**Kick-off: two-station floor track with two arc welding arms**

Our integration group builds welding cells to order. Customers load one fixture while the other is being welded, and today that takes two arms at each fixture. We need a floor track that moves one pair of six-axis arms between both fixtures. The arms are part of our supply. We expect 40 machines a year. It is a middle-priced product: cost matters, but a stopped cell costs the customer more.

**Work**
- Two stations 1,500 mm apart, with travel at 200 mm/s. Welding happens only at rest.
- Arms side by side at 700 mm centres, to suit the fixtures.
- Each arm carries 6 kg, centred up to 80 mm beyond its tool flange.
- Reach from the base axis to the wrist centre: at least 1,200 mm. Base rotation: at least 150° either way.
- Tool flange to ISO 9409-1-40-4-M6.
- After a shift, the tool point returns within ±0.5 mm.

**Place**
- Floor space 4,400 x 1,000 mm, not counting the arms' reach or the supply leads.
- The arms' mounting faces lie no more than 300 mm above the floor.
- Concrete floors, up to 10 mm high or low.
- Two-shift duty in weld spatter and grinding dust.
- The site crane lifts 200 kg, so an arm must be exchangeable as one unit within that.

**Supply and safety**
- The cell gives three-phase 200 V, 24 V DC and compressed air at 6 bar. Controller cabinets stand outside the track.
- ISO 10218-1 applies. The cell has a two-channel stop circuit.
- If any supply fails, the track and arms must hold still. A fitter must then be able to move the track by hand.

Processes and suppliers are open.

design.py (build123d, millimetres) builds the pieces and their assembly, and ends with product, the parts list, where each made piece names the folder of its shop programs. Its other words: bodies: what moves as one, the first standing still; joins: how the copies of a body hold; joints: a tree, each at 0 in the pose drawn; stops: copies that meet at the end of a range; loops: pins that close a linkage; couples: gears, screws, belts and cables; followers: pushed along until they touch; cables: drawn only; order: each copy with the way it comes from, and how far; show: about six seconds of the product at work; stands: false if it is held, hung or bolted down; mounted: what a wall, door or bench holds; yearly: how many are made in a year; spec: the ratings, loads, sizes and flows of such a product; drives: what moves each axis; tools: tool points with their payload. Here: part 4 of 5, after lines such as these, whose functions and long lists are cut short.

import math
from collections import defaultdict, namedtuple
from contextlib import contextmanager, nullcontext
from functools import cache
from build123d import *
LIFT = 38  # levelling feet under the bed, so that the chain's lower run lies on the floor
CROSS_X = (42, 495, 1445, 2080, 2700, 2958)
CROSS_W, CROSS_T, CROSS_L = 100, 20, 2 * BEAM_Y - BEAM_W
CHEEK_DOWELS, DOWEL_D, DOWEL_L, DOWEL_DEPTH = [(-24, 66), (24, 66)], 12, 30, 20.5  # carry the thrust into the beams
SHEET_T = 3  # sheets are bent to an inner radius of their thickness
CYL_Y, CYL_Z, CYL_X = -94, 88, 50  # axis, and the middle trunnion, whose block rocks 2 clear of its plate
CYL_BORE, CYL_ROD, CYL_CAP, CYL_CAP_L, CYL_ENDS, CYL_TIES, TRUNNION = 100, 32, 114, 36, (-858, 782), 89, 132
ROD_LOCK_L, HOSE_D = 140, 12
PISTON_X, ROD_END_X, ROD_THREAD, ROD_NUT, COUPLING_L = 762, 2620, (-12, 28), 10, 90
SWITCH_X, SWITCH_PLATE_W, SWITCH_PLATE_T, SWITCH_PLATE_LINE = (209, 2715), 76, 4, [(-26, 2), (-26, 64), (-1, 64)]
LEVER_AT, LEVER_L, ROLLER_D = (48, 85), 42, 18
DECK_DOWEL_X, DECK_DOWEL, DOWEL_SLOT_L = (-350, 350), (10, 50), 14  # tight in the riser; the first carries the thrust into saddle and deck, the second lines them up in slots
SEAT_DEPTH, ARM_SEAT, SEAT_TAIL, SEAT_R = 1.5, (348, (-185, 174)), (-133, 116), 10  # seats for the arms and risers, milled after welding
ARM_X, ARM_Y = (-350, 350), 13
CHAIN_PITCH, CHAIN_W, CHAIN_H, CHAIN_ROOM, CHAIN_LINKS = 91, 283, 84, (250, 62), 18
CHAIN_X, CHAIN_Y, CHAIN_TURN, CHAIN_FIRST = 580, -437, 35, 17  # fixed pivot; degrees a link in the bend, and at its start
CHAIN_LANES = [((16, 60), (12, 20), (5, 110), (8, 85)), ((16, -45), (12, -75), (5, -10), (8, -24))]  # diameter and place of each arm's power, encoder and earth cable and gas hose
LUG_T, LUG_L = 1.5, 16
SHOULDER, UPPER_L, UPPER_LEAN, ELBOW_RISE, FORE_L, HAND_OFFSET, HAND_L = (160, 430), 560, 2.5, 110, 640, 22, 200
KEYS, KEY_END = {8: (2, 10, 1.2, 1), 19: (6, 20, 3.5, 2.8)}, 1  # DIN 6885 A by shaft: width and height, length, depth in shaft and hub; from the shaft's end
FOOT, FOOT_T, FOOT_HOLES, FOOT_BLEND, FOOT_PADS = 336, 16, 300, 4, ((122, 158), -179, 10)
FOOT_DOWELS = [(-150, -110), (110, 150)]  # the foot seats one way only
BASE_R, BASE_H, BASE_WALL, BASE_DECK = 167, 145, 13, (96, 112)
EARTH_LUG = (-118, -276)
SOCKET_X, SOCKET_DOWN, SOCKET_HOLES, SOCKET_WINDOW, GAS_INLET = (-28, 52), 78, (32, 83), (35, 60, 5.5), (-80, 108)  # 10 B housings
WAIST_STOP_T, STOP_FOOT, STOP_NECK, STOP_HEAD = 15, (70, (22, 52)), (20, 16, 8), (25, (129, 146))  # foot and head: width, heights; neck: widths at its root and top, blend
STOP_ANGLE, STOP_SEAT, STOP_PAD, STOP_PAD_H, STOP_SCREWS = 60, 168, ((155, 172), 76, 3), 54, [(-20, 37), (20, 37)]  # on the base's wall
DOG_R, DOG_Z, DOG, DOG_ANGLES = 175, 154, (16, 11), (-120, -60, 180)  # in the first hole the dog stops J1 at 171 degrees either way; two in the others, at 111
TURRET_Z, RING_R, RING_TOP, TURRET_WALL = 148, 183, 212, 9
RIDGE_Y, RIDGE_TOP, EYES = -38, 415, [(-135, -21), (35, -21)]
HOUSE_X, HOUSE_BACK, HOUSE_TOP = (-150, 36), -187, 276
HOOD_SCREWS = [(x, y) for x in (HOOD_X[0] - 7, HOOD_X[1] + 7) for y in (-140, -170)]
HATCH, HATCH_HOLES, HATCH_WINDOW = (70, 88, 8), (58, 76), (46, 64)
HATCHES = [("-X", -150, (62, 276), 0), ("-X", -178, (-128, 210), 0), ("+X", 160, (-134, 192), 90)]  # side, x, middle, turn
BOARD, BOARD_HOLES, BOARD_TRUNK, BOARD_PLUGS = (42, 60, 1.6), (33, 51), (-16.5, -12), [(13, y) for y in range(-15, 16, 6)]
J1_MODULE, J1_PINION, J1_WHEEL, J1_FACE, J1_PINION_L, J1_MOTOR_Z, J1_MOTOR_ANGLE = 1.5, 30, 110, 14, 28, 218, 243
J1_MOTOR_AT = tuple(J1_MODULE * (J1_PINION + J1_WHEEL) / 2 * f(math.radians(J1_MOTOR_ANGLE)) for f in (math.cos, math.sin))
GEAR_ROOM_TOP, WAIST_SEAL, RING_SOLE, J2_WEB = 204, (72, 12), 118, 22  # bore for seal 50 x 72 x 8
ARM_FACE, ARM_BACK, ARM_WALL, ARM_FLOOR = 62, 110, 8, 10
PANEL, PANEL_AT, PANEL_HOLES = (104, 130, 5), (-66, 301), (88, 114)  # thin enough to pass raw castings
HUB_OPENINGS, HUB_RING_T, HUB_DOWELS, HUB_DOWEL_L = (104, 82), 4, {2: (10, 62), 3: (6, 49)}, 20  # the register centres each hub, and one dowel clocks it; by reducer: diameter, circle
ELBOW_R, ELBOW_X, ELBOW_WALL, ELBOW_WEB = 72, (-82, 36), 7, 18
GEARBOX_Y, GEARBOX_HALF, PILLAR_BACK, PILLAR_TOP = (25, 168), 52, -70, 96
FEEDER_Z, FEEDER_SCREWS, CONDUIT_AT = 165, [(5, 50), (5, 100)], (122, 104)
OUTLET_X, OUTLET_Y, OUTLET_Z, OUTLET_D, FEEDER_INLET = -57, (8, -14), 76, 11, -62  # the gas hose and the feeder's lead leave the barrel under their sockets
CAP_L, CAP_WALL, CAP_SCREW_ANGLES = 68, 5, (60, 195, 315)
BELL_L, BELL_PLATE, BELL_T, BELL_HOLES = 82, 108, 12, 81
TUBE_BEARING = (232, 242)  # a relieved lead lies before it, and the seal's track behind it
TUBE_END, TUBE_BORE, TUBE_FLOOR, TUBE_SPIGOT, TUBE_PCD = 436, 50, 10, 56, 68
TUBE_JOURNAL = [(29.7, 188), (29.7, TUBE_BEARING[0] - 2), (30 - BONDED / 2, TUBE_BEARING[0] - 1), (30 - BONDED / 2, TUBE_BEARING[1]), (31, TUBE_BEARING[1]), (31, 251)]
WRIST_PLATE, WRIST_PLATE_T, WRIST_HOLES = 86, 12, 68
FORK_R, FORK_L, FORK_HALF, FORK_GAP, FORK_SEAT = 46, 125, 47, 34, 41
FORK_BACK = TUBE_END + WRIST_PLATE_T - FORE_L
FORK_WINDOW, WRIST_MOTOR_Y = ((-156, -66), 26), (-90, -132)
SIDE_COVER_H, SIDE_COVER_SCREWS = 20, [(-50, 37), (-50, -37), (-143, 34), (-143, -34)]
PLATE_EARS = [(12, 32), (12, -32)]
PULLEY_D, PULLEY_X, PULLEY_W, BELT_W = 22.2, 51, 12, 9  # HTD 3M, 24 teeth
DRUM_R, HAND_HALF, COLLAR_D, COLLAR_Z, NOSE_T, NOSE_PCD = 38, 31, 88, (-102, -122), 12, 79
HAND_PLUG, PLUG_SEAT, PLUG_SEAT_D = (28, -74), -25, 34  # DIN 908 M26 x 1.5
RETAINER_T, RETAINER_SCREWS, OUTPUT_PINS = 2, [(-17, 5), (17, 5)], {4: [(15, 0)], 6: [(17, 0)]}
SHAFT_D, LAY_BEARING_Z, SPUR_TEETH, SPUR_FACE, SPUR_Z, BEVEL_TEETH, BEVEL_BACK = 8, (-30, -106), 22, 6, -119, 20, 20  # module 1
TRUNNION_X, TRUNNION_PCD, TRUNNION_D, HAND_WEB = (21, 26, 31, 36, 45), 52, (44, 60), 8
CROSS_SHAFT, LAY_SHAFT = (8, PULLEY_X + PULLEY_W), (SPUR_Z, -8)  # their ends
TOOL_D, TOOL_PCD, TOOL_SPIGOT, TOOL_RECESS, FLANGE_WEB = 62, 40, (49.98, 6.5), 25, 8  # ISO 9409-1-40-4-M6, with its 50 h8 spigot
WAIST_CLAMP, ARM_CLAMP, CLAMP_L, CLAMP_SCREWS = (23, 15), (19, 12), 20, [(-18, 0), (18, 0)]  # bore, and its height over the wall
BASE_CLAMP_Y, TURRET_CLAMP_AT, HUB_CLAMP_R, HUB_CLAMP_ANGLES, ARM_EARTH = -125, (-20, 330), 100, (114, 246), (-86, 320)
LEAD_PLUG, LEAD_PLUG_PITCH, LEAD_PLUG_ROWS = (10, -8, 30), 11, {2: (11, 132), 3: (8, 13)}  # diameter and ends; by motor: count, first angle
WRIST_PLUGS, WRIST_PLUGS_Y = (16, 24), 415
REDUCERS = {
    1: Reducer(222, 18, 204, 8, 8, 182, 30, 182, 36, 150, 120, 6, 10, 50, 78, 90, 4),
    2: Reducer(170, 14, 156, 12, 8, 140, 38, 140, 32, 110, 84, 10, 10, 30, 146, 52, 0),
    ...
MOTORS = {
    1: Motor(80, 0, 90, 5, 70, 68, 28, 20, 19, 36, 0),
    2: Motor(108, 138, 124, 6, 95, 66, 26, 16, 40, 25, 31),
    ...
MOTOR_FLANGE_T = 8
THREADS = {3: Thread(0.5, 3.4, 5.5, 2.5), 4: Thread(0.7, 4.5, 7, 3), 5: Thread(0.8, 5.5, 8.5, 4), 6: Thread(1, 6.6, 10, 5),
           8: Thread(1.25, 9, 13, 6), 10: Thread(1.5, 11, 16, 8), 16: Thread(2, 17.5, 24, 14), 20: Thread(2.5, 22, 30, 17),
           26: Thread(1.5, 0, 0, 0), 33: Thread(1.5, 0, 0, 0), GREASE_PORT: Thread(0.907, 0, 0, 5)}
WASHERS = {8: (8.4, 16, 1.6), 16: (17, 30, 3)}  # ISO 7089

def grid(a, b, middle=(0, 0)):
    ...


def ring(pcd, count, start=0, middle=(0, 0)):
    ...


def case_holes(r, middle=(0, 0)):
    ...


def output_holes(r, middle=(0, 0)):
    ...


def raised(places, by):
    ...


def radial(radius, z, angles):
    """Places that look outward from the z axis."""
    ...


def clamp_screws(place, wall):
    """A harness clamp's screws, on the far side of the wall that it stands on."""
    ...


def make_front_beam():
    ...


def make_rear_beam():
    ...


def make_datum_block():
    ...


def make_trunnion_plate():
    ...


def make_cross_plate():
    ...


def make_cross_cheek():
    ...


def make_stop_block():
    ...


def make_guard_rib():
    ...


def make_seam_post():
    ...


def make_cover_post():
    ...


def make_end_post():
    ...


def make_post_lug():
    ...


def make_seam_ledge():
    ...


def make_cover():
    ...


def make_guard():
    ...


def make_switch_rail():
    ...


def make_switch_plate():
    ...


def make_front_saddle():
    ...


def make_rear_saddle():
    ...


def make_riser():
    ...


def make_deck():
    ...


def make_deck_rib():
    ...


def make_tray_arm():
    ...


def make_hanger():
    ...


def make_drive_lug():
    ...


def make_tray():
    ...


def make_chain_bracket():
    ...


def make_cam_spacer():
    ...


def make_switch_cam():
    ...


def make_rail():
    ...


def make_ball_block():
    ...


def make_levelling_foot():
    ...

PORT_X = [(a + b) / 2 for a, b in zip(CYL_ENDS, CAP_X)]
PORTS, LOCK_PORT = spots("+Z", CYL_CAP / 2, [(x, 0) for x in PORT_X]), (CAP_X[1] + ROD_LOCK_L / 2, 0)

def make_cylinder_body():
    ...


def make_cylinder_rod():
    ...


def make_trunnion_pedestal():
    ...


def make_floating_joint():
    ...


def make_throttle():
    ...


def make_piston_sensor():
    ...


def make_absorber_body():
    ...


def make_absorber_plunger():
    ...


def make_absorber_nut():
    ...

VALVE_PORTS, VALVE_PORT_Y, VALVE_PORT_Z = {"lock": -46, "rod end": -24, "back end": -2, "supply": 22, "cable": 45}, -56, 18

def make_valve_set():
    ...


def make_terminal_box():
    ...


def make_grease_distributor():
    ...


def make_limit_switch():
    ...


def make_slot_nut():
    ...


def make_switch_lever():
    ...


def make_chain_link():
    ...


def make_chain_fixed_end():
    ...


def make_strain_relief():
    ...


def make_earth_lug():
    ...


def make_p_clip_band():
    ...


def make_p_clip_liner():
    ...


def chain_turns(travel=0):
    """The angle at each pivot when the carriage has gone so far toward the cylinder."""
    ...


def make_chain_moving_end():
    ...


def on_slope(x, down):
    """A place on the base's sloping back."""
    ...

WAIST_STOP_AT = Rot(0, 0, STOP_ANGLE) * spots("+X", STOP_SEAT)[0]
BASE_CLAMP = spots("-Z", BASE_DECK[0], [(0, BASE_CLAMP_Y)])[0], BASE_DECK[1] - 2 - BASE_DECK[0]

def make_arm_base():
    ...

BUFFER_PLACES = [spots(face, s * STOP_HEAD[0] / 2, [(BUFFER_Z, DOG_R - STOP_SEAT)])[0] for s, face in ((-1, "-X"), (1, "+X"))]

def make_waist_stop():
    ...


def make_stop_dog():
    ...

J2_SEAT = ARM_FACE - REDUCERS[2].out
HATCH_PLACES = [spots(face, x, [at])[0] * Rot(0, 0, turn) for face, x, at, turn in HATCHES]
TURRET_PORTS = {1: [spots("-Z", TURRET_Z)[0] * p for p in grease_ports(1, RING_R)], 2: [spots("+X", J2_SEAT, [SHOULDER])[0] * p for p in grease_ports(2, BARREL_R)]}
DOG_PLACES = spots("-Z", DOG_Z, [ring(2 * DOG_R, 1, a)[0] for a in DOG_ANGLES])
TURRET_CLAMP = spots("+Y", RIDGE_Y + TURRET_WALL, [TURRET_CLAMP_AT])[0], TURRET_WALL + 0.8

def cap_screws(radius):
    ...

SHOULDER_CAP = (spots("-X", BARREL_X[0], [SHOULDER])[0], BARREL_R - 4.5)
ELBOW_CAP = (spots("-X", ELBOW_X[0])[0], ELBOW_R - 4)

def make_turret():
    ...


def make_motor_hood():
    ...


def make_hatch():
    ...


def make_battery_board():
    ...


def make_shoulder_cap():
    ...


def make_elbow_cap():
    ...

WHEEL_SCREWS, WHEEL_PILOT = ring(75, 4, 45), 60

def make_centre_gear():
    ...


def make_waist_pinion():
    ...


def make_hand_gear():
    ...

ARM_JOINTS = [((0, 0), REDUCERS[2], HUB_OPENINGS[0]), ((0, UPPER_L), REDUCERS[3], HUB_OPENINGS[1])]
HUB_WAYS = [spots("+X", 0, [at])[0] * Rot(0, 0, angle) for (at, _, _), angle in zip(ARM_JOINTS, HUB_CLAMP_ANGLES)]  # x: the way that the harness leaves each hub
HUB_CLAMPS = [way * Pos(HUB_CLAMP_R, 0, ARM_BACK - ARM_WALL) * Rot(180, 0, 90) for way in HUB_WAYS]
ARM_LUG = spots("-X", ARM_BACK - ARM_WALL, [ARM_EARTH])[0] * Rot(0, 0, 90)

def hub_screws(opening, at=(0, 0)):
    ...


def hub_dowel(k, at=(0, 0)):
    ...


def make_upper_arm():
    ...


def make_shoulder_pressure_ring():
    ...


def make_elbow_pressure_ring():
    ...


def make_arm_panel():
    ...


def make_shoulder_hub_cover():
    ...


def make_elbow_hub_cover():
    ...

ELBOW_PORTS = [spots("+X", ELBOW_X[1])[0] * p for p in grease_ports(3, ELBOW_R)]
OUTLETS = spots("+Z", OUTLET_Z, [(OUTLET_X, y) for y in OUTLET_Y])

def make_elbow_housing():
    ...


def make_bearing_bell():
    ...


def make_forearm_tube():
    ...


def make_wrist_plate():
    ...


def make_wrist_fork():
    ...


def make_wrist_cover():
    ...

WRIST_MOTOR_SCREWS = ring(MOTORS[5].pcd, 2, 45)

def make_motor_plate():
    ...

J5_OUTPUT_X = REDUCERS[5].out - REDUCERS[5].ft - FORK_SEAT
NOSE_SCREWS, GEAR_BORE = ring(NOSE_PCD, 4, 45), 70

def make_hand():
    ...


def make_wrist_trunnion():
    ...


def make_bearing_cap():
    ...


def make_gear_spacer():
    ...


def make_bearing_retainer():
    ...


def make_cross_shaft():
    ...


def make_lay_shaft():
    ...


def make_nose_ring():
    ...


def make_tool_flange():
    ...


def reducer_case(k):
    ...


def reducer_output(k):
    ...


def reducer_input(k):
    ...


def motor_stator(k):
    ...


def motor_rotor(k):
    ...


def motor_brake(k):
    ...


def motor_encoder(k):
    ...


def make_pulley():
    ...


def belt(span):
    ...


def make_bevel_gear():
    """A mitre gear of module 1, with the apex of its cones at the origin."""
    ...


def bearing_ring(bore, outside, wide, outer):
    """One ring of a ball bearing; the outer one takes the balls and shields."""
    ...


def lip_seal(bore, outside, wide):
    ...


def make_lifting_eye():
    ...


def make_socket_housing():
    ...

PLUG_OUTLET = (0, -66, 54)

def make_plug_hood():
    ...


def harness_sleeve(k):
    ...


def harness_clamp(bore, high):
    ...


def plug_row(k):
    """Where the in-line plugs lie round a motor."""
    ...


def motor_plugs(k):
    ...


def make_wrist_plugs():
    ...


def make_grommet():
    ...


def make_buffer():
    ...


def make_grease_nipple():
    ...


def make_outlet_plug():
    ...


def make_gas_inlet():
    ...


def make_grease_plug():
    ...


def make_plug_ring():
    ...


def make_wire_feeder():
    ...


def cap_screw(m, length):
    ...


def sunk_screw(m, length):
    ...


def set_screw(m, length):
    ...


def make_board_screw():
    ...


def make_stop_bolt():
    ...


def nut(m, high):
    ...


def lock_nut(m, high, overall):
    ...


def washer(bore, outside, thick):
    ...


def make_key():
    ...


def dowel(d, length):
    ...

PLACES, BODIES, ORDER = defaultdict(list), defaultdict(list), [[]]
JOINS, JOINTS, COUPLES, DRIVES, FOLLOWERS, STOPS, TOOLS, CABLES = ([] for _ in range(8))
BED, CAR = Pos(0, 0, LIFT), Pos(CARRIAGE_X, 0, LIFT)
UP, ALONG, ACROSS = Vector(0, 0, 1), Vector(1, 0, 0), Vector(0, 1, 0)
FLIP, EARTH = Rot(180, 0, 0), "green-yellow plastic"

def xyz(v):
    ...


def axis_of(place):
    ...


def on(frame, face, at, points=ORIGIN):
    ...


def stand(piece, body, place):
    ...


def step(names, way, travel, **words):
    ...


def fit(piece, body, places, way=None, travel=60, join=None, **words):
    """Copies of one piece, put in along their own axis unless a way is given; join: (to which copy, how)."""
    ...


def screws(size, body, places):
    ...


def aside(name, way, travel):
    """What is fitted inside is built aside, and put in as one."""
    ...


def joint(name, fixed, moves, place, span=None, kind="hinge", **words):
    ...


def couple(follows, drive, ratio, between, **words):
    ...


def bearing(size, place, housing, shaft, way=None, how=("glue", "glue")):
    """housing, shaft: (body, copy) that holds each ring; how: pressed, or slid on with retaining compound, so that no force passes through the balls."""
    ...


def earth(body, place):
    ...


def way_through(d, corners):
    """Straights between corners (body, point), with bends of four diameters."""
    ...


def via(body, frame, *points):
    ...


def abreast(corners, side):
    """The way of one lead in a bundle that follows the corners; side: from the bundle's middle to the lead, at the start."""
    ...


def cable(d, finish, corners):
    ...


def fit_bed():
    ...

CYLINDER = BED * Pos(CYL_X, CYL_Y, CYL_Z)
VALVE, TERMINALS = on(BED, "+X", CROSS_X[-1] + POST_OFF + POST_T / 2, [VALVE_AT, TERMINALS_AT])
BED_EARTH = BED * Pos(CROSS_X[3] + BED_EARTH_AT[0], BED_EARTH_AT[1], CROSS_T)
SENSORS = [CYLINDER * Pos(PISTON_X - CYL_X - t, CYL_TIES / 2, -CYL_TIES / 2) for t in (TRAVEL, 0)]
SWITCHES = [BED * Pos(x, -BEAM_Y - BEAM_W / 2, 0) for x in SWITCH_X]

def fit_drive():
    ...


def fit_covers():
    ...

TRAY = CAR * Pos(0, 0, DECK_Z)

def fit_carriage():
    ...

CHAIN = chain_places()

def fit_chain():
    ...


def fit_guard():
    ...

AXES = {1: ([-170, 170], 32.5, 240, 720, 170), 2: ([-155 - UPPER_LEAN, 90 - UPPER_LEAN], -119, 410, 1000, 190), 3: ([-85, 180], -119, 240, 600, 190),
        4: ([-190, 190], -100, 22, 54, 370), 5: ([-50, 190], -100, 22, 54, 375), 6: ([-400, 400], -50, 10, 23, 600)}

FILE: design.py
def fit_arm(n, foot):
    """One whole arm, built aside from the turret out and lifted onto the deck by its eyes; it hangs level with J2 at 65 and J3 at -70 degrees."""
    turret, upper, elbow, fore, hand, flange = (f"{name} {n}" for name in ("turret", "upper arm", "elbow", "forearm", "hand", "flange"))
    name = lambda k, part="": f"arm {n} J{k} {part}".strip()
    shoulder = foot * Pos(0, *SHOULDER) * Rot(UPPER_LEAN, 0, 0)
    knee = shoulder * Pos(0, 0, UPPER_L) * Rot(-UPPER_LEAN, 0, 0)
    tube, = on(knee, "+Y", 0, [(0, ELBOW_RISE)])
    wrist = knee * Pos(0, FORE_L, ELBOW_RISE)
    cross, = on(wrist, "+X", 0)
    seats = {1: on(foot, "-Z", TURRET_Z)[0], 2: on(foot, "+X", J2_SEAT, [SHOULDER])[0], 3: on(knee, "+X", ELBOW_X[1])[0], 4: tube * Pos(0, 0, GEARBOX_Y[1]),
             5: cross * Pos(0, 0, -FORK_SEAT - REDUCERS[5].ft), 6: on(wrist, "-Z", COLLAR_Z[1] - NOSE_T, [(0, HAND_OFFSET)])[0]}
    links = ["carriage", turret, upper, elbow, fore, hand, flange]
    for k in AXES:
        joint(name(k), links[k - 1], links[k], seats[k] * FLIP if k == 1 else seats[k], AXES[k][0])

    def reducer(k, way=None, turn=0):
        case, out = (links[k], links[k - 1]) if k in (1, 3) else (links[k - 1], links[k])
        shaft, lean = name(k, "input" if REDUCERS[k].stub else "rotor"), Rot(0, 0, UPPER_LEAN * (k in (2, 3)))
        parts = [stand(f"J{k} reducer case", case, seats[k]), stand(f"J{k} reducer output", out, seats[k] * lean), stand(f"J{k} reducer input", shaft, seats[k] * Rot(0, 0, turn))]
        couple(joint(shaft, case, shaft, seats[k]), name(k), AXES[k][1] * (-1 if k == 3 else 1), [parts[2], parts[1]], unit=True)
        return step(parts, way or axis_of(seats[k]), 60 + REDUCERS[k].tube_l)

    def motor(k, body, place, turn=0):
        kind, rotor = f"J{k} motor" if k < 5 else "Wrist motor", name(k, "rotor")
        parts = step([stand(f"{kind} stator", body, place), stand(f"{kind} rotor", rotor, place * Rot(0, 0, turn)),
                      stand(f"{kind} brake", body, place), stand(f"{kind} encoder", body, place)], -axis_of(place), 180)
        DRIVES.append({"joint": name(k), "by": parts[:2], **dict(zip(("rated", "peak", "speed"), AXES[k][2:])), "brake": True, **({"with": name(5)} if k == 6 else {})})
        return parts

    def coaxial(k, body, motor_screw, case_screw):
        r, face = REDUCERS[k], seats[k] * Pos(0, 0, -REDUCERS[k].depth)
        # The motor's keyed shaft slides into the reducer. Once the leads are unplugged, the J2 and J3 motors come out under their caps, and the J4 motor with its reducer.
        with aside(name(k, "drive"), axis_of(seats[k]), 220) if k == 4 else nullcontext():
            output, brake = reducer(k)[1], motor(k, body, face)[2]
            screws(motor_screw, body, on(face, "-Z", -MOTOR_FLANGE_T, ring(MOTORS[k].pcd, 4, 45)))
            for end, z in (("+Z", r.out), ("-Z", -r.tube_l)):
                fit(f"J{k} harness sleeve", fore if k == 4 else upper, on(seats[k], end, z), travel=30, join=(output, "press"))
            if k in LEAD_PLUG_ROWS:
                fit(f"J{k} lead plugs", body, [face * Pos(0, 0, -MOTORS[k].stator - MOTORS[k].brake)], -ALONG, join=(brake, "tie"))
        screws(case_screw, body, on(seats[k], "+Z", r.ft, case_holes(r)))

    def wheel(piece, body, place, way, z, size="Set screw M3x3", bore=SHAFT_D, **words):
        copy, = fit(piece, body, [place], axis_of(place) * way, 32, **words)
        screws(size, body, [place * p for p in radial(bore / 2 - KEYS[bore][2] + KEYS[bore][0] + int(size[-1]), z, [0])])
        return copy

    def keys(body, frame, ends):
        _, long, deep, _ = KEYS[SHAFT_D]
        slots = [frame * radial(SHAFT_D / 2 - deep, end + inward * (KEY_END + long / 2), [0])[0] for end, inward in zip(ends, (1, -1))]
        fit("Key", body, slots, travel=20)

    def clamp(piece, body, place, wall, **words):
        fit(piece, body, [place], **words)
        screws("Sunk screw M5x20", body, clamp_screws(place, wall))

    def grease(body, frame, ports):
        for piece, port, proud in zip(("Grease nipple", "Outlet plug"), ports, (0.3, -0.8)):
            fit(piece, body, raised([frame * port], proud), travel=20)

    def cap(piece, body, frame, place, radius):
        fit(piece, body, [frame * place], travel=80)
        for p in cap_screws(radius + CAP_WALL + 0.1):
            screws("Sunk screw M4x10", body, [frame * place * p])

    fit("Dowel", "carriage", on(foot, "+Z", -14, FOOT_DOWELS), join=("Deck-1", "press"))
    with aside(f"arm {n}", UP, 100):
        # J1
        casting, = fit("Turret", turret, [foot])
        clamp("Waist clamp", turret, foot * TURRET_CLAMP[0], TURRET_CLAMP[1], path=[[0, 30, 0], [-20, 144, 100], [-150, 0, 0]])
        fit("Stop dog", turret, [foot * DOG_PLACES[0]])
        screws("Screw M10x25", turret, raised([foot * DOG_PLACES[0]], DOG[1]))
        for ports in TURRET_PORTS.values():
            grease(turret, foot, ports)
        fit("Waist seal", turret, on(foot, "-Z", GEAR_ROOM_TOP + 9), travel=80, join=(casting, "press"))
        r, gear_z = REDUCERS[1], TURRET_Z + REDUCERS[1].depth + REDUCERS[1].stub
        with aside(name(1, "reducer"), -UP, 100):
            output = reducer(1)[1]
            gear, = fit("Centre gear", name(1, "input"), on(foot, "+Z", gear_z))
            screws("Screw M6x25", name(1, "input"), on(foot, "+Z", gear_z + J1_FACE, WHEEL_SCREWS))
        screws("Screw M8x30", turret, on(seats[1], "+Z", r.ft, case_holes(r)))
        fit("J1 harness sleeve", "carriage", on(foot, "+Z", TURRET_Z + r.tube_l), join=(output, "press"), path=[[0, 0, 50], [-40, SHOULDER[0], 160], [-150, 0, 0]])
        face = on(foot, "-Z", J1_MOTOR_Z, [J1_MOTOR_AT])[0] * Rot(0, 0, 90)
        with aside(name(1, "motor"), UP, 250):
            mesh = J1_MOTOR_ANGLE + 180 + (J1_MOTOR_ANGLE - 180 / J1_WHEEL) * J1_WHEEL / J1_PINION
            motor(1, turret, face, -90 - mesh)
            small = wheel("Waist pinion", name(1, "rotor"), foot * Pos(*J1_MOTOR_AT, gear_z) * Rot(0, 0, mesh), -1, 21, "Set screw M6x6", MOTORS[1].shaft)
        screws("Screw M5x16", turret, on(face, "-Z", -MOTOR_FLANGE_T, ring(MOTORS[1].pcd, 4, 45)))
        couple(joint(name(1, "rotor"), turret, name(1, "rotor"), face), name(1, "input"), -J1_WHEEL / J1_PINION, [small, gear])
        with aside(f"base {n}", -UP, 60):
            fit("Arm base", "carriage", [foot])
            clamp("Waist clamp", "carriage", foot * BASE_CLAMP[0], BASE_CLAMP[1], travel=120)
            fit("Waist stop", "carriage", [foot * WAIST_STOP_AT])
            screws("Sunk screw M10x30", "carriage", on(foot * WAIST_STOP_AT, "+Z", WAIST_STOP_T, STOP_SCREWS))
            for place in BUFFER_PLACES:
                fit("Buffer", "carriage", [foot * WAIST_STOP_AT * place], travel=20)
        screws("Screw M10x35", "carriage", on(foot, "-Z", BASE_DECK[0], output_holes(r)))
        for x in SOCKET_X:
            place = foot * on_slope(x, SOCKET_DOWN)
            fit("Socket housing", "carriage", [place])
            screws("Screw M4x12", "carriage", on(place, "+Z", 4, grid(*SOCKET_HOLES)))
            fit("Plug hood", "carriage", [place], travel=30)
        fit("Gas inlet", "carriage", [foot * on_slope(*GAS_INLET)], travel=30)
        fit("Motor hood", turret, [foot], travel=180)
        screws("Screw M4x12", turret, on(foot, "+Z", HOUSE_TOP + 5, HOOD_SCREWS))
        fit("Lifting eye", turret, on(foot, "+Z", RIDGE_TOP, EYES))
        for k, place in enumerate(foot * p for p in HATCH_PLACES):
            if k == 1:
                with aside(f"battery hatch {n}", axis_of(place), 60):
                    fit("Hatch", turret, [place])
                    fit("Battery board", turret, on(place, "-Z", -3))
                    screws("Tapping screw 2.9x9.5", turret, on(place, "-Z", -3 - BOARD[2], grid(*BOARD_HOLES)))
            else:
                fit("Hatch", turret, [place])
            screws("Sunk screw M4x16", turret, on(place, "+Z", HATCH[2], grid(*HATCH_HOLES)))
        # J2 and J3
        coaxial(2, turret, "Screw M6x20", "Screw M8x30")
        cap("Shoulder cap", turret, foot, *SHOULDER_CAP)
        with aside(upper, ALONG, 60):
            casting, = fit("Upper arm", upper, [shoulder])
            for k, (at, _, _), way, place in zip(HUB_DOWELS, ARM_JOINTS, HUB_WAYS, HUB_CLAMPS):
                fit(f"J{k} dowel", upper, on(shoulder, "-X", ARM_FACE + ARM_FLOOR - 0.5, hub_dowel(k, at)), join=(casting, "press"))
                clamp("Arm clamp", upper, shoulder * place, ARM_WALL, path=[xyz(Plane(shoulder * way).x_dir * -HUB_CLAMP_R), [60, 0, 0]])
            earth(upper, shoulder * ARM_LUG)
            fit("Arm panel", upper, on(shoulder, "-X", ARM_FACE, [PANEL_AT]))
            screws("Sunk screw M4x12", upper, on(shoulder, "-X", ARM_FACE - PANEL[2], grid(*PANEL_HOLES, PANEL_AT)))
        for (at, r, opening), size, hub in zip(ARM_JOINTS, ("Screw M10x30", "Screw M8x25"), ("Shoulder", "Elbow")):
            if at[1]:
                with aside(elbow, -ALONG, 60):
                    casting, = fit("Elbow housing", elbow, [knee])
                    fit("Grommet", elbow, [knee * p for p in OUTLETS], travel=30, join=(casting, "press"))
                    grease(elbow, knee, ELBOW_PORTS)
                    coaxial(3, elbow, "Screw M5x20", "Screw M6x25")
                    coaxial(4, elbow, "Screw M3x16", "Screw M3x12")
                    cap("Elbow cap", elbow, knee, *ELBOW_CAP)
            fit(f"{hub} pressure ring", upper, on(shoulder, "+X", ARM_FACE + ARM_FLOOR, [at]))
            screws(size, upper, on(shoulder, "+X", ARM_FACE + ARM_FLOOR + HUB_RING_T, output_holes(r, at)))
            fit(f"{hub} hub cover", upper, on(shoulder, "+X", ARM_BACK, [at]))
            screws("Screw M4x10", upper, on(shoulder, "+X", ARM_BACK + SHEET_T, hub_screws(opening, at)))
        fit("Wire feeder", elbow, on(knee, "+Z", FEEDER_Z), travel=100)
        screws("Screw M6x20", elbow, on(knee, "+Z", FEEDER_Z + 8, FEEDER_SCREWS))
        # J4
        with aside(f"bell {n}", ACROSS, 60):
            bell, = fit("Bearing bell", elbow, [seats[4]])
            bearing(61812, tube * Pos(0, 0, TUBE_BEARING[0]), (elbow, bell), (fore, f"Forearm tube-{n}"))
            fit("Forearm seal", elbow, on(seats[4], "-Z", BELL_L - 0.5), ACROSS, join=(bell, "press"))
        with aside(f"tube {n}", ACROSS, 100):
            barrel_copy, = fit("Forearm tube", fore, [tube])
            fit("Flange pin", fore, on(tube, "-Z", TUBE_JOURNAL[0][1] + 6, OUTPUT_PINS[4]), join=(barrel_copy, "press"))
        fit("Screw M3x16", fore, on(tube, "+Z", TUBE_JOURNAL[0][1] + TUBE_FLOOR, output_holes(REDUCERS[4])), travel=280)
        screws("Screw M6x25", elbow, on(seats[4], "+Z", BELL_T, grid(BELL_HOLES, BELL_HOLES)))  # last, where the tube has centred the bell
        fit("Wrist plugs", fore, on(tube, "+Z", WRIST_PLUGS_Y), join=(barrel_copy, "press"))
        fit("Wrist plate", fore, on(tube, "+Z", TUBE_END))
        screws("Sunk screw M5x20", fore, on(tube, "+Z", TUBE_END + WRIST_PLATE_T, ring(TUBE_PCD, 4)))
        # J5 and J6
        lay, across, last = name(6, "lay shaft"), name(6, "cross shaft"), name(6, "input")
        half_tooth = Rot(0, 0, 180 / BEVEL_TEETH)
        with aside(f"wrist {n}", ACROSS, 60):
            fit("Wrist fork", fore, [wrist])
            with aside(hand, ACROSS, 120):
                casting, = fit("Hand", hand, [wrist])
                with aside(lay, -UP, 130):
                    bar, = fit("Lay shaft", lay, [wrist])
                    for size, z, way in zip((688, 698), LAY_BEARING_Z, (UP, -UP)):
                        bearing(size, wrist * Pos(0, 0, z), (hand, casting), (lay, bar), way, ("glue", "press"))
                    fit("Gear spacer", lay, on(wrist, "-Z", -BEVEL_BACK), UP)
                    keys(lay, wrist, LAY_SHAFT)
                    fit("Bearing retainer", hand, on(wrist, "+Z", LAY_BEARING_Z[1] - RETAINER_T), -UP)
                    first = wheel("Hand gear", lay, wrist * Pos(0, 0, SPUR_Z), -1, 9)
                screws("Screw M3x8", hand, on(wrist, "-Z", LAY_BEARING_Z[1] - RETAINER_T, RETAINER_SCREWS))
                fit("Plug ring", hand, on(wrist, "-X", PLUG_SEAT, [HAND_PLUG]))
                fit("Grease plug", hand, on(wrist, "-X", PLUG_SEAT - 2, [HAND_PLUG]))
                nose = seats[6] * Pos(0, 0, -NOSE_T)
                fit("Nose ring", hand, [nose])
                screws("Screw M4x20", hand, on(nose, "+Z", NOSE_T, NOSE_SCREWS))
                with aside(name(6, "reducer"), -UP, 60):
                    reducer(6, turn=-90)
                    second = wheel("Hand gear", last, wrist * Pos(0, HAND_OFFSET, SPUR_Z) * Rot(0, 0, 90), 1, 9)
                r = REDUCERS[6]
                screws("Screw M3x30", hand, on(seats[6], "+Z", r.ft, case_holes(r)))
                with aside(flange, -UP, 40):
                    tool, = fit("Tool flange", flange, on(seats[6], "+Z", r.out))
                    fit("Flange pin", flange, on(seats[6], "+Z", r.out - 6, OUTPUT_PINS[6]), UP, join=(tool, "press"))
                screws("Screw M4x16", flange, on(seats[6], "+Z", r.out + FLANGE_WEB, output_holes(r)))
                TOOLS.append({"on": tool, "at": xyz((wrist * Pos(0, HAND_OFFSET, -HAND_L)).position), "payload_kg": 6})
            r = REDUCERS[5]
            reducer(5, -ALONG)
            screws("Screw M3x12", fore, on(seats[5], "-Z", 0, case_holes(r)))
            fit("Screw M4x16", hand, on(cross, "+Z", J5_OUTPUT_X + HAND_WEB, output_holes(r)), travel=80)
            lower = wheel("Bevel gear", lay, wrist * FLIP, -1, 16, path=[[0, 0, 13], [60, 0, 0]])
            with aside(across, ALONG, 60):
                trunnion, = fit("Wrist trunnion", hand, [cross])
                holders = (hand, trunnion), (across, f"Cross shaft-{n}")
                bearing(688, cross * Pos(0, 0, TRUNNION_X[0]), *holders, -ALONG, ("glue", "press"))
                fit("Cross shaft", across, [cross * half_tooth], -ALONG)  # a tube through the trunnion's open end backs the inner ring
                bearing(688, cross * Pos(0, 0, TRUNNION_X[4] - 5), *holders, ALONG, ("glue", "press"))  # by a sleeve on the inner ring, with the shaft's end on an anvil
                keys(across, cross * half_tooth, CROSS_SHAFT)
                side = wheel("Bevel gear", across, cross * half_tooth, -1, 16)
            screws("Sunk screw M3x10", hand, on(cross, "+Z", TRUNNION_X[2], ring(TRUNNION_PCD, 4, 45)))
            with aside(f"bearing cap {n}", ALONG, 40):
                lid, = fit("Bearing cap", fore, [cross])
                bearing(61806, cross * Pos(0, 0, TRUNNION_X[3]), (fore, lid), (hand, trunnion), -ALONG)
            screws("Screw M3x12", fore, on(cross, "+Z", FORK_SEAT + r.ft, case_holes(r)))
            couple(joint(lay, hand, lay, on(wrist, "-Z", LAY_BEARING_Z[0])[0]), last, -1, [first, second])
            couple(joint(across, hand, across, cross * Pos(0, 0, TRUNNION_X[2])), lay, -1, [side, lower])
            for k, s, y, driven in zip((5, 6), (-1, 1), WRIST_MOTOR_Y, (name(5, "input"), across)):
                cheek, = on(wrist, "+X" if s > 0 else "-X", s * FORK_HALF)
                face, rotor, out = cheek * Pos(y, 0, 0), name(k, "rotor"), Pos(0, 0, PULLEY_X - FORK_HALF)
                with aside(name(k, "motor"), ALONG * s, 120):
                    fit("Motor plate", fore, [face])
                    motor(k, fore, face)
                    screws("Sunk screw M3x10", fore, on(face, "+Z", SHEET_T, WRIST_MOTOR_SCREWS))
                    small = wheel("Pulley", rotor, face * out, 1, PULLEY_W / 2, "Set screw M3x6")
                screws("Screw M3x10", fore, on(face, "+Z", SHEET_T, PLATE_EARS))
                large = wheel("Pulley", driven, cheek * out * half_tooth if k == 6 else cheek * out, 1, PULLEY_W / 2, "Set screw M3x6")
                loop, = fit(f"J{k} belt", fore, [cheek * out], in_place="wound")  # an endless belt, slipped on with the motor slid forward
                COUPLES.append({"follows": joint(rotor, fore, rotor, face), "drive": driven, "between": [small, large], "belt": loop})
                fit("Wrist cover", fore, [cheek])
                screws("Screw M3x10", fore, on(cheek, "+Z", 4, SIDE_COVER_SCREWS))
        for x, y in grid(WRIST_HOLES, WRIST_HOLES):
            fit("Screw M5x25", fore, on(tube, "-Z", TUBE_END, [(x, y)]), path=[[0, -35, 0], [3 * x, 0, 0]])
    for x, y in grid(FOOT_HOLES, FOOT_HOLES):
        for piece, z in (("Washer M16", FOOT_T), ("Screw M16x35", FOOT_T + WASHERS[16][2])):
            fit(piece, "carriage", on(foot, "+Z", z, [(x, y)]), path=[[0, 0, 70], [0, y, 0], [0, 0, 100]])
    earth("carriage", foot * Pos(*EARTH_LUG, FOOT_T) * Rot(0, 0, -90))
    wire_arm(n, foot, shoulder, knee, wrist, links)


def wire_arm(n, foot, shoulder, knee, wrist, links):
    _, turret, upper, elbow, fore = links[:5]
    (y2, z2), (mx, my), (_, bx, (by, bz), _) = SHOULDER, J1_MOTOR_AT, HATCHES[1]
    power, signal, hose = "orange rubber", "green rubber", "blue plastic"

    def by_chain(d, lane, finish, corners):
        """From the chain's fixed end, through every link and over the tray."""
        inside = [("bed", CHAIN[0], -150), ("bed", CHAIN[0], -CHAIN_PITCH / 2)] + [(f"chain link {i + 1}", place, CHAIN_PITCH / 2) for i, place in enumerate(CHAIN[:-1])]
        tray = way_through(d, via("carriage", CHAIN[-1], (CHAIN_PITCH / 2, lane, 0), (170, lane, 0)) + corners)
        CABLES.append({"d": d, "finish": finish, "through": [[body, xyz((place * Pos(u, lane, 0)).position), xyz(Plane(place).x_dir)] for body, place, u in inside] + tray})

    for k, (x, way) in enumerate(zip(SOCKET_X, CHAIN_LANES[n - 1])):
        tail = via("carriage", foot * on_slope(x, SOCKET_DOWN) * Pos(*PLUG_OUTLET), (0, -30 - 18 * k, 0), (0, 0, 0))
        by_chain(*way, "black rubber", [("carriage", Vector(tail[0][1].X, CHAIN_Y + 15 - 22 * k, tail[0][1].Z))] + tail)
    ex, ey = EARTH_LUG
    by_chain(*CHAIN_LANES[n - 1][2], EARTH, via("carriage", foot, (ex, -365 - 15 * n, 7), (ex, ey - 35, FOOT_T + 3), (ex, ey - LUG_L, FOOT_T + 3)))
    tail = via("carriage", foot * on_slope(*GAS_INLET), (0, 0, 60), (0, 0, 11))
    by_chain(*CHAIN_LANES[n - 1][3], hose, [("carriage", Vector(tail[0][1].X, CHAIN_Y + CHAIN_LANES[n - 1][3][1] - 20, tail[0][1].Z - 20))] + tail)

    def from_base(place, lane):
        """From a socket through the base's clamp and J1 to the turret's clamp; it twists over the 410 or so between them."""
        (u, v), low, (x, z), y = lane, BASE_DECK[0] - WAIST_CLAMP[1], TURRET_CLAMP_AT, RIDGE_Y + TURRET_WALL + WAIST_CLAMP[1]
        middle = via("carriage", foot, (0, BASE_CLAMP_Y - 35, low), (0, BASE_CLAMP_Y + 30, low), (0, -60, 35), (0, 0, 35)) + via(turret, foot, (0, 0, 245), (x, y, z - 35), (x, y, z + 42))
        return via("carriage", foot * place, (0, 0, 0), (0, 0, -42)) + abreast(middle, Vector(u, 0, v))

    def at_board(u, v):
        return via(turret, foot, (bx + 3 + BOARD[2], by + u, bz + v), (-128, by + u, bz + v))

    def at_hub(k, u, v):
        """Out of a cable tube, over the screws' heads and through the clamp."""
        over, level = ARM_BACK - ARM_WALL - 8 - 0.6 * u, ARM_BACK - ARM_WALL - ARM_CLAMP[1] - u
        return via(upper, shoulder * HUB_WAYS[k], (u, v, over), (58, 1.2 * v, over), (HUB_CLAMP_R - 15, v, level), (HUB_CLAMP_R + 35, v, level))

    def through_j2(plug, u, v):
        return via(turret, foot * Pos(0, *SHOULDER), (-45, *plug), (-152, *plug)) + via(turret, shoulder * HUB_WAYS[0], (u, v, 0.6 * u - 152)) + at_hub(0, u, v)

    def through_j3(u, v):
        return at_hub(1, u, -v)[::-1] + via(elbow, shoulder * HUB_WAYS[1], (u, -v, -133 - 0.6 * u))

    # Each line's diameter, finish and way so far; the ways grow from section to section
    lines = {f"power {k}": (d, power, []) for k, d in enumerate((7, 7, 6, 4, 4, 4), 1)} | {f"signal {k}": (4, signal, at_board(*BOARD_PLUGS[k - 1])) for k in AXES}
    lines |= {"feeder": (5, "grey rubber", []), "gas": (5, hose, []), "earth": (4, EARTH, []), "trunk": (9, signal, from_base(on_slope(SOCKET_X[1], SOCKET_DOWN), (0, 0)))}
    ways = {line: way for line, (_, _, way) in lines.items()}
    for line, lane in zip(("power 2", "power 4", "power 3", "power 5", "gas", "feeder", "earth", "power 1", "power 6"), ring(16, 9)):
        ways[line] += from_base(on_slope(*GAS_INLET) if line == "gas" else on_slope(SOCKET_X[0] + lane[0], SOCKET_DOWN - lane[1]), lane)
    ways["trunk"] += via(turret, foot, (-88, 30, 368), (-112, 0, bz + BOARD_TRUNK[1]), (-112, by + BOARD_TRUNK[0], bz + BOARD_TRUNK[1])) + at_board(*BOARD_TRUNK)[:1]
    ways["power 1"] += via(turret, foot, (-74, 8, 360), (-78, -5, 235))
    for k in range(2, 7):
        ways[f"signal {k}"] += via(turret, foot, (-122, -50, 212 + 5 * k))
    lanes = [(0, 0), *ring(14, 10)]
    for line, plug, lane in zip(("power 3", "earth", "power 4", "gas", "power 5", "power 6", "signal 3", "signal 4", "feeder", "signal 5", "signal 6"), plug_row(2), lanes):
        ways[line] += through_j2(plug, *lane) + (via(upper, shoulder * ARM_LUG, (60, 0, 3), (LUG_L, 0, 3)) if line == "earth" else through_j3(*lane))
    for line, plug in zip(("power 4", "signal 4", "signal 5", "signal 6", "power 5", "gas", "power 6", "feeder"), plug_row(3)):
        ways[line] += via(elbow, knee, (-133, *plug), (OUTLET_X if line in ("gas", "feeder") else -24, *plug))
    for line, y in zip(("gas", "feeder"), OUTLET_Y):
        ways[line] += via(elbow, knee, (OUTLET_X, y, FEEDER_Z + FEEDER_INLET))
    top = J1_MOTOR_Z + sum(MOTORS[1][5:8]) + 6
    for s, kind in ((1, "power"), (-1, "signal")):
        ways[f"{kind} 1"] += via(turret, foot, (-105, my + s * 25, 235), (-105, my + s * 25, top), (mx - 6, my + s * 25, top))
        ways[f"{kind} 2"] += via(turret, foot, (-45, y2 + s * 22, z2 - 68), (-122, y2 + s * 22, z2 - 68), (-122, y2 + s * 34, z2 - 6))
        ways[f"{kind} 3"] += via(elbow, knee, (-138, -s * 14, -50), (-104, s * 26, -46), (-104, s * 26, -6))
        ways[f"{kind} 4"] += via(elbow, knee, (s * 15, 62, 72), (s * 15, 62, ELBOW_RISE - 6))
        for k, side, y in zip((5, 6), (1, -1), WRIST_MOTOR_Y):
            x, z, u, v = side * 2.2, ELBOW_RISE + s * 2.2, side * WRIST_PLUGS[0] / 2, s * WRIST_PLUGS[1] / 2
            ways[f"{kind} {k}"] += via(elbow, knee, (x, 40 - s * 2.2, 78), (x, 40 - s * 2.2, z)) + via(fore, knee, (x, 230, z))
            ways[f"{kind} {k}"] += via(fore, wrist, (u, FORK_BACK - 70, v), (u, FORK_BACK + 8, v), (u, -160, s * 22.5), (u, y - 6, s * 22.5))
    for line in lines.values():
        cable(*line)


def wire_track():
    hose, wire, port, floor = "blue plastic", "grey rubber", CYL_CAP / 2 + 17, 7 - LIFT

    def along_floor(place, outlet, x):
        """Down from an outlet on the end post, and back under the cross members to x."""
        top, = via("bed", place, outlet)
        return [top] + via("bed", BED, (top[1].X, top[1].Y, floor), (x, top[1].Y, floor))

    def from_valve(name, x):
        return along_floor(VALVE, (VALVE_PORTS[name], VALVE_PORT_Y, VALVE_PORT_Z), x)

    def to_cell(d, finish, corners):
        cable(d, finish, corners + via("bed", BED, (corners[-1][1].X, 320, floor)))

    back, front = PORT_X  # the hoses have a jacket that bears weld spatter
    cable(HOSE_D, hose, from_valve("back end", CYL_X + back + 90) + via("bed", CYLINDER, (back + 10, -84, -80), (back, -84, port), (back, -15, port)))
    for d, name, (x, y, z) in ((HOSE_D, "rod end", (front, 15, port)), (8, "lock", (LOCK_PORT[0], CYL_CAP / 2 + 16, 0))):
        cable(d, hose, from_valve(name, CYL_X + x + 110) + via("bed", CYLINDER, (x, 110, z), (x, y, z)))
    to_cell(HOSE_D, hose, from_valve("supply", CROSS_X[4] - 180))
    to_cell(10, wire, from_valve("cable", CROSS_X[4] - 160))
    to_cell(10, wire, along_floor(TERMINALS, (22, -40, 20), CROSS_X[4] - 200))
    for k, place in enumerate(SENSORS):
        cable(4, wire, along_floor(TERMINALS, (10 * k, -40, 20), place.position.X + 130) + via("bed", place, (45, 10, -8), (15, 10, -8)))
    for k, place in enumerate(SWITCHES):
        cable(6, wire, along_floor(TERMINALS, (-11 - 11 * k, -40, 20), SWITCH_X[k] - 140)
              + via("bed", place, (-140, -32, floor), (-70, -28, LEVER_AT[1]), (-38, -25, LEVER_AT[1])))
    cable(5, EARTH, via("bed", BED_EARTH, (LUG_L, 0, 3), (32, 0, 4.8), (110, 0, 4.8), (110, 0, 3 - CROSS_T - LIFT), (110, 315, 3 - CROSS_T - LIFT)))


def arms_to(seconds, *poses):
    return {"move": {f"arm {n} J{k}": v for n, pose in enumerate(poses, 1) for k, v in enumerate(pose, 1)}, "seconds": seconds}


def shift(start, end, seconds, count=12):
    moves = []
    for i in range(1, count + 1):
        travel = start + (end - start) * i / count
        middle = round(3.6 + (travel - (end - start) / count / 2) / (2 * CHAIN_PITCH))
        turns = {f"chain {k + 1}": round(a - b, 3) for k, (a, b) in enumerate(zip(chain_turns(travel)[:-1], chain_turns())) if abs(k - middle) != 1}
        moves.append({"move": {"track": -travel, **turns}, "seconds": seconds / count, "steady": True})
    return moves


fit_bed()
fit_drive()
fit_covers()
fit_carriage()
for number, along in enumerate(ARM_X, 1):
    fit_arm(number, TRAY * Pos(along, ARM_Y, -SEAT_DEPTH))
fit_chain()
fit_guard()
wire_track()


def copies(piece, shape):
    return [place * shape for place in PLACES[piece]]


if __name__ == "__main__":
    assembly = Compound(children=[
        *copies("Front beam", make_front_beam()),  # Front beam
        *copies("Dowel", dowel(DOWEL_D, DOWEL_L)),  # Dowel
        *copies("Trunnion plate", make_trunnion_plate()),  # Trunnion plate
        *copies("Cross cheek", make_cross_cheek()),  # Cross cheek
        *copies("Stop block", make_stop_block()),  # Stop block
        *copies("Cross plate", make_cross_plate()),  # Cross plate
        *copies("Rear beam", make_rear_beam()),  # Rear beam
        *copies("Levelling foot", make_levelling_foot()),  # Levelling foot
        *copies("Stop bolt", make_stop_bolt()),  # Stop bolt
        *copies("Datum block", make_datum_block()),  # Datum block
        *copies("Rail", make_rail()),  # Rail
        *copies("Ball block", make_ball_block()),  # Ball block
        *copies("Hanger", make_hanger()),  # Hanger
        *copies("Front saddle", make_front_saddle()),  # Front saddle
        *copies("Grease distributor", make_grease_distributor()),  # Grease distributor
        *copies("Drive lug", make_drive_lug()),  # Drive lug
        *copies("Rear saddle", make_rear_saddle()),  # Rear saddle
        *copies("Cylinder body", make_cylinder_body()),  # Cylinder body
        *copies("Cylinder rod", make_cylinder_rod()),  # Cylinder rod
        *copies("Rod nut", nut(20, ROD_NUT)),  # Rod nut
        *copies("Floating joint", make_floating_joint()),  # Floating joint
        *copies("Trunnion pedestal", make_trunnion_pedestal()),  # Trunnion pedestal
        *copies("Throttle", make_throttle()),  # Throttle
        *copies("Piston sensor", make_piston_sensor()),  # Piston sensor
        *copies("Absorber body", make_absorber_body()),  # Absorber body
        *copies("Absorber plunger", make_absorber_plunger()),  # Absorber plunger
        *copies("Absorber nut", make_absorber_nut()),  # Absorber nut
        *copies("Valve set", make_valve_set()),  # Valve set
        *copies("Terminal box", make_terminal_box()),  # Terminal box
        *copies("Earth lug", make_earth_lug()),  # Earth lug
        *copies("P-clip band", make_p_clip_band()),  # P-clip band
        *copies("P-clip liner", make_p_clip_liner()),  # P-clip liner
        *copies("Cover post", make_cover_post()),  # Cover post
        *copies("Post lug", make_post_lug()),  # Post lug
        *copies("Seam post", make_seam_post()),  # Seam post
        *copies("End post", make_end_post()),  # End post
        *copies("Seam ledge", make_seam_ledge()),  # Seam ledge
        *copies("Cover", make_cover()),  # Cover
        *copies("Riser", make_riser()),  # Riser
        *copies("Deck dowel", dowel(*DECK_DOWEL)),  # Deck dowel
        *copies("Deck", make_deck()),  # Deck
        *copies("Deck rib", make_deck_rib()),  # Deck rib
        *copies("Tray arm", make_tray_arm()),  # Tray arm
        *copies("Cam spacer", make_cam_spacer()),  # Cam spacer
        *copies("Switch cam", make_switch_cam()),  # Switch cam
        *copies("Switch rail", make_switch_rail()),  # Switch rail
        *copies("Slot nut", make_slot_nut()),  # Slot nut
        *copies("Switch plate", make_switch_plate()),  # Switch plate
        *copies("Limit switch", make_limit_switch()),  # Limit switch
        *copies("Switch lever", make_switch_lever()),  # Switch lever
        *copies("Tray", make_tray()),  # Tray
        *copies("Turret", make_turret()),  # Turret

        *copies("Waist seal", lip_seal(50, 72, 8)),  # Waist seal
        *copies("J1 reducer case", reducer_case(1)),  # J1 reducer case
        *copies("J1 reducer output", reducer_output(1)),  # J1 reducer output
        *copies("J1 reducer input", reducer_input(1)),  # J1 reducer input
        *copies("Centre gear", make_centre_gear()),  # Centre gear
        *copies("J1 harness sleeve", harness_sleeve(1)),  # J1 harness sleeve
        *copies("J2 harness sleeve", harness_sleeve(2)),  # J2 harness sleeve
        *copies("J3 harness sleeve", harness_sleeve(3)),  # J3 harness sleeve
        *copies("J4 harness sleeve", harness_sleeve(4)),  # J4 harness sleeve
        *copies("Waist clamp", harness_clamp(*WAIST_CLAMP)),  # Waist clamp
        *copies("Arm clamp", harness_clamp(*ARM_CLAMP)),  # Arm clamp
        *copies("J2 lead plugs", motor_plugs(2)),  # J2 lead plugs
        *copies("J3 lead plugs", motor_plugs(3)),  # J3 lead plugs
        *copies("Wrist plugs", make_wrist_plugs()),  # Wrist plugs
        *copies("Grommet", make_grommet()),  # Grommet
        *copies("Grease nipple", make_grease_nipple()),  # Grease nipple
        *copies("Outlet plug", make_outlet_plug()),  # Outlet plug
        *copies("Waist stop", make_waist_stop()),  # Waist stop
        *copies("Stop dog", make_stop_dog()),  # Stop dog
        *copies("Buffer", make_buffer()),  # Buffer
        *copies("J1 motor stator", motor_stator(1)),  # J1 motor stator
        *copies("J1 motor rotor", motor_rotor(1)),  # J1 motor rotor
        *copies("J1 motor brake", motor_brake(1)),  # J1 motor brake
        *copies("J1 motor encoder", motor_encoder(1)),  # J1 motor encoder
        *copies("Waist pinion", make_waist_pinion()),  # Waist pinion
        *copies("Arm base", make_arm_base()),  # Arm base
        *copies("Socket housing", make_socket_housing()),  # Socket housing
        *copies("Plug hood", make_plug_hood()),  # Plug hood
        *copies("Gas inlet", make_gas_inlet()),  # Gas inlet
        *copies("Motor hood", make_motor_hood()),  # Motor hood
        *copies("Lifting eye", make_lifting_eye()),  # Lifting eye
        *copies("Hatch", make_hatch()),  # Hatch
        *copies("Battery board", make_battery_board()),  # Battery board
        *copies("J2 reducer case", reducer_case(2)),  # J2 reducer case
        *copies("J2 reducer output", reducer_output(2)),  # J2 reducer output
        *copies("J2 reducer input", reducer_input(2)),  # J2 reducer input
        *copies("J2 motor stator", motor_stator(2)),  # J2 motor stator
        *copies("J2 motor rotor", motor_rotor(2)),  # J2 motor rotor
        *copies("J2 motor brake", motor_brake(2)),  # J2 motor brake
        *copies("J2 motor encoder", motor_encoder(2)),  # J2 motor encoder
        *copies("Shoulder cap", make_shoulder_cap()),  # Shoulder cap
        *copies("Upper arm", make_upper_arm()),  # Upper arm
        *copies("Arm panel", make_arm_panel()),  # Arm panel
        *copies("Shoulder pressure ring", make_shoulder_pressure_ring()),  # Shoulder pressure ring
        *copies("Elbow pressure ring", make_elbow_pressure_ring()),  # Elbow pressure ring
        *copies("J2 dowel", dowel(HUB_DOWELS[2][0], HUB_DOWEL_L)),  # J2 dowel
        *copies("J3 dowel", dowel(HUB_DOWELS[3][0], HUB_DOWEL_L)),  # J3 dowel
        *copies("Shoulder hub cover", make_shoulder_hub_cover()),  # Shoulder hub cover
        *copies("Elbow housing", make_elbow_housing()),  # Elbow housing
        *copies("J3 reducer case", reducer_case(3)),  # J3 reducer case
        *copies("J3 reducer output", reducer_output(3)),  # J3 reducer output
        *copies("J3 reducer input", reducer_input(3)),  # J3 reducer input
        *copies("J3 motor stator", motor_stator(3)),  # J3 motor stator
        *copies("J3 motor rotor", motor_rotor(3)),  # J3 motor rotor
        *copies("J3 motor brake", motor_brake(3)),  # J3 motor brake
        *copies("J3 motor encoder", motor_encoder(3)),  # J3 motor encoder
        *copies("J4 reducer case", reducer_case(4)),  # J4 reducer case
        *copies("J4 reducer output", reducer_output(4)),  # J4 reducer output
        *copies("J4 reducer input", reducer_input(4)),  # J4 reducer input
        *copies("J4 motor stator", motor_stator(4)),  # J4 motor stator
        *copies("J4 motor rotor", motor_rotor(4)),  # J4 motor rotor
        *copies("J4 motor brake", motor_brake(4)),  # J4 motor brake
        *copies("J4 motor encoder", motor_encoder(4)),  # J4 motor encoder
        *copies("Elbow cap", make_elbow_cap()),  # Elbow cap
        *copies("Elbow hub cover", make_elbow_hub_cover()),  # Elbow hub cover
        *copies("Wire feeder", make_wire_feeder()),  # Wire feeder
        *copies("Bearing bell", make_bearing_bell()),  # Bearing bell
        *copies("Bearing 61812 outer ring", bearing_ring(60, 78, 10, True)),  # Bearing 61812 outer ring
        *copies("Bearing 61812 inner ring", bearing_ring(60, 78, 10, False)),  # Bearing 61812 inner ring
        *copies("Forearm seal", lip_seal(62, 78, 7)),  # Forearm seal
        *copies("Forearm tube", make_forearm_tube()),  # Forearm tube
        *copies("Wrist plate", make_wrist_plate()),  # Wrist plate
        *copies("Wrist fork", make_wrist_fork()),  # Wrist fork
        *copies("Hand", make_hand()),  # Hand
        *copies("Lay shaft", make_lay_shaft()),  # Lay shaft
        *copies("Gear spacer", make_gear_spacer()),  # Gear spacer
        *copies("Key", make_key()),  # Key
        *copies("Bearing 688 outer ring", bearing_ring(8, 16, 5, True)),  # Bearing 688 outer ring
        *copies("Bearing 688 inner ring", bearing_ring(8, 16, 5, False)),  # Bearing 688 inner ring
        *copies("Bearing 698 outer ring", bearing_ring(8, 19, 6, True)),  # Bearing 698 outer ring
        *copies("Bearing 698 inner ring", bearing_ring(8, 19, 6, False)),  # Bearing 698 inner ring
        *copies("Bearing retainer", make_bearing_retainer()),  # Bearing retainer
        *copies("Hand gear", make_hand_gear()),  # Hand gear
        *copies("Plug ring", make_plug_ring()),  # Plug ring
        *copies("Grease plug", make_grease_plug()),  # Grease plug
        *copies("Nose ring", make_nose_ring()),  # Nose ring
        *copies("J6 reducer case", reducer_case(6)),  # J6 reducer case
        *copies("J6 reducer output", reducer_output(6)),  # J6 reducer output
        *copies("J6 reducer input", reducer_input(6)),  # J6 reducer input
        *copies("Tool flange", make_tool_flange()),  # Tool flange
        *copies("Flange pin", dowel(4, 12)),  # Flange pin
        *copies("J5 reducer case", reducer_case(5)),  # J5 reducer case
        *copies("J5 reducer output", reducer_output(5)),  # J5 reducer output
        *copies("J5 reducer input", reducer_input(5)),  # J5 reducer input
        *copies("Bevel gear", make_bevel_gear()),  # Bevel gear
        *copies("Wrist trunnion", make_wrist_trunnion()),  # Wrist trunnion
        *copies("Cross shaft", make_cross_shaft()),  # Cross shaft
        *copies("Bearing cap", make_bearing_cap()),  # Bearing cap
        *copies("Bearing 61806 outer ring", bearing_ring(30, 42, 7, True)),  # Bearing 61806 outer ring
        *copies("Bearing 61806 inner ring", bearing_ring(30, 42, 7, False)),  # Bearing 61806 inner ring
        *copies("Motor plate", make_motor_plate()),  # Motor plate
        *copies("Wrist motor stator", motor_stator(5)),  # Wrist motor stator
        *copies("Wrist motor rotor", motor_rotor(5)),  # Wrist motor rotor
        *copies("Wrist motor brake", motor_brake(5)),  # Wrist motor brake
        *copies("Wrist motor encoder", motor_encoder(5)),  # Wrist motor encoder
        *copies("Pulley", make_pulley()),  # Pulley
        *copies("J5 belt", belt(WRIST_MOTOR_Y[0])),  # J5 belt
        *copies("Wrist cover", make_wrist_cover()),  # Wrist cover
        *copies("J6 belt", belt(WRIST_MOTOR_Y[1])),  # J6 belt
        *copies("Chain bracket", make_chain_bracket()),  # Chain bracket
        *copies("Chain moving end", make_chain_moving_end()),  # Chain moving end
        *copies("Chain link", make_chain_link()),  # Chain link
        *copies("Chain fixed end", make_chain_fixed_end()),  # Chain fixed end
        *copies("Strain relief", make_strain_relief()),  # Strain relief
        *copies("Guard", make_guard()),  # Guard
        *copies("Guard rib", make_guard_rib()),  # Guard rib
        *copies("Sunk screw M10x30", sunk_screw(10, 30)),  # Sunk screw M10x30
        *copies("Thin nut M20", nut(20, 10)),  # Thin nut M20
        *copies("Nut M16", nut(16, 14.8)),  # Nut M16
        *copies("Screw M8x30", cap_screw(8, 30)),  # Screw M8x30
        *copies("Screw M5x25", cap_screw(5, 25)),  # Screw M5x25
        *copies("Screw M10x30", cap_screw(10, 30)),  # Screw M10x30
        *copies("Lock nut M20x1.5", lock_nut(20, 18, 24)),  # Lock nut M20x1.5
        *copies("Screw M5x16", cap_screw(5, 16)),  # Screw M5x16
        *copies("Earth screw M5x10", cap_screw(5, 10)),  # Earth screw M5x10
        *copies("Screw M5x10", cap_screw(5, 10)),  # Screw M5x10
        *copies("Screw M8x25", cap_screw(8, 25)),  # Screw M8x25
        *copies("Sunk screw M4x12", sunk_screw(4, 12)),  # Sunk screw M4x12
        *copies("Screw M8x55", cap_screw(8, 55)),  # Screw M8x55
        *copies("Washer M8", washer(*WASHERS[8])),  # Washer M8
        *copies("Washer M16", washer(*WASHERS[16])),  # Washer M16
        *copies("Screw M5x30", cap_screw(5, 30)),  # Screw M5x30
        *copies("Screw M5x20", cap_screw(5, 20)),  # Screw M5x20
        *copies("Screw M4x35", cap_screw(4, 35)),  # Screw M4x35
        *copies("Screw M6x25", cap_screw(6, 25)),  # Screw M6x25
        *copies("Set screw M6x6", set_screw(6, 6)),  # Set screw M6x6
        *copies("Screw M10x35", cap_screw(10, 35)),  # Screw M10x35
        *copies("Screw M4x12", cap_screw(4, 12)),  # Screw M4x12
        *copies("Sunk screw M4x16", sunk_screw(4, 16)),  # Sunk screw M4x16
        *copies("Tapping screw 2.9x9.5", make_board_screw()),  # Tapping screw 2.9x9.5
        *copies("Screw M6x16", cap_screw(6, 16)),  # Screw M6x16
        *copies("Screw M6x20", cap_screw(6, 20)),  # Screw M6x20
        *copies("Sunk screw M4x10", sunk_screw(4, 10)),  # Sunk screw M4x10
        *copies("Screw M4x10", cap_screw(4, 10)),  # Screw M4x10
        *copies("Screw M3x16", cap_screw(3, 16)),  # Screw M3x16
        *copies("Screw M3x12", cap_screw(3, 12)),  # Screw M3x12
        *copies("Sunk screw M5x20", sunk_screw(5, 20)),  # Sunk screw M5x20
        *copies("Set screw M3x3", set_screw(3, 3)),  # Set screw M3x3
        *copies("Screw M3x8", cap_screw(3, 8)),  # Screw M3x8
        *copies("Screw M4x20", cap_screw(4, 20)),  # Screw M4x20
        *copies("Screw M3x30", cap_screw(3, 30)),  # Screw M3x30
        *copies("Screw M4x16", cap_screw(4, 16)),  # Screw M4x16
        *copies("Screw M10x25", cap_screw(10, 25)),  # Screw M10x25
        *copies("Sunk screw M3x10", sunk_screw(3, 10)),  # Sunk screw M3x10
        *copies("Set screw M3x6", set_screw(3, 6)),  # Set screw M3x6
        *copies("Screw M3x10", cap_screw(3, 10)),  # Screw M3x10
        *copies("Screw M16x35", cap_screw(16, 35)),  # Screw M16x35
        *copies("Lock nut M8", lock_nut(8, 6.8, 9.2)),  # Lock nut M8
        *copies("Screw M8x16", cap_screw(8, 16)),  # Screw M8x16
        *copies("Screw M8x60", cap_screw(8, 60)),  # Screw M8x60
    ])

STEEL, CAST_ALUMINIUM, ALUMINIUM, GEAR_STEEL = "mild steel S235", "aluminium A356", "aluminium 6061-T6", "alloy steel 42CrMo4"  # the castings are A356-T6: solution treated, quenched and aged before the first cut
GREEN, GREY, PURPLE, BLUE, SILVER = "#909e93 paint", "#999cab paint", "#6a5f8c paint", "#1c1c96 paint", "#b8b8b8 paint"
MADE = {
    (STEEL, "#aba36e paint"): ["Front beam", "Rear beam"],
    (STEEL, PURPLE): ["Trunnion plate", "Cross plate", "Cross cheek", "Stop block"],
    (STEEL, BLUE): ["Cover post", "Seam post", "End post", "Post lug", "Seam ledge"],
    (STEEL, "#c2b862 paint"): ["Cover"],
    (STEEL, "#76502a paint"): ["Guard", "Guard rib"],
    (STEEL, "#a06480 paint"): ["Front saddle", "Rear saddle", "Riser", "Hanger", "Drive lug"],
    (STEEL, SILVER): ["Deck", "Deck rib", "Tray arm"],
    (STEEL, "#5a7c20 paint"): ["Tray"],
    (STEEL, "#0078aa paint"): ["Chain bracket"],
    (STEEL, "#8a6230 paint"): ["Cam spacer"],
    (STEEL, "#3a7458 paint"): ["Switch cam"],
    (STEEL, GREEN): ["Waist stop"],
    (STEEL, "zinc steel"): ["Switch plate", "Motor plate", "Bearing retainer"],
    (STEEL, "blackened steel"): ["Datum block"],
    ("aluminium 6063-T6", "anodised aluminium"): ["Switch rail"],
    ("cast iron", GREEN): ["Arm base", "Turret"],
    (CAST_ALUMINIUM, GREY): ["Upper arm", "Elbow housing", "Bearing bell"],
    (CAST_ALUMINIUM, GREEN): ["Wrist fork", "Hand"],
    (ALUMINIUM, GREY): ["Forearm tube", "Arm panel", "Shoulder hub cover", "Elbow hub cover"],
    (ALUMINIUM, GREEN): ["Wrist plate", "Nose ring"],
    (ALUMINIUM, "aluminium"): ["Bearing cap"],
    (GEAR_STEEL, "steel"): ["Centre gear", "Waist pinion", "Hand gear", "Wrist trunnion", "Cross shaft", "Lay shaft", "Gear spacer", "Stop dog", "Shoulder pressure ring", "Elbow pressure ring"],
    (GEAR_STEEL, GREEN): ["Tool flange"],
    ("PA12", "#909e93 plastic"): ["Motor hood", "Hatch", "Shoulder cap", "Elbow cap", "Wrist cover"],
    ("FR4", "green"): ["Battery board"],
}


def threads(places, d, depth, pitch=None, male=False):
    return [{"male": male, "d": d, "pitch": pitch or THREADS[d].pitch, "from": xyz(p.position), "to": xyz(raised([p], -depth)[0].position)} for p in places]


def bought(name, material, finish, grams, *tapping):
    return {"bought": name, "material": material, "finish": finish, "grams": grams, **({"threads": sum(tapping, [])} if tapping else {})}
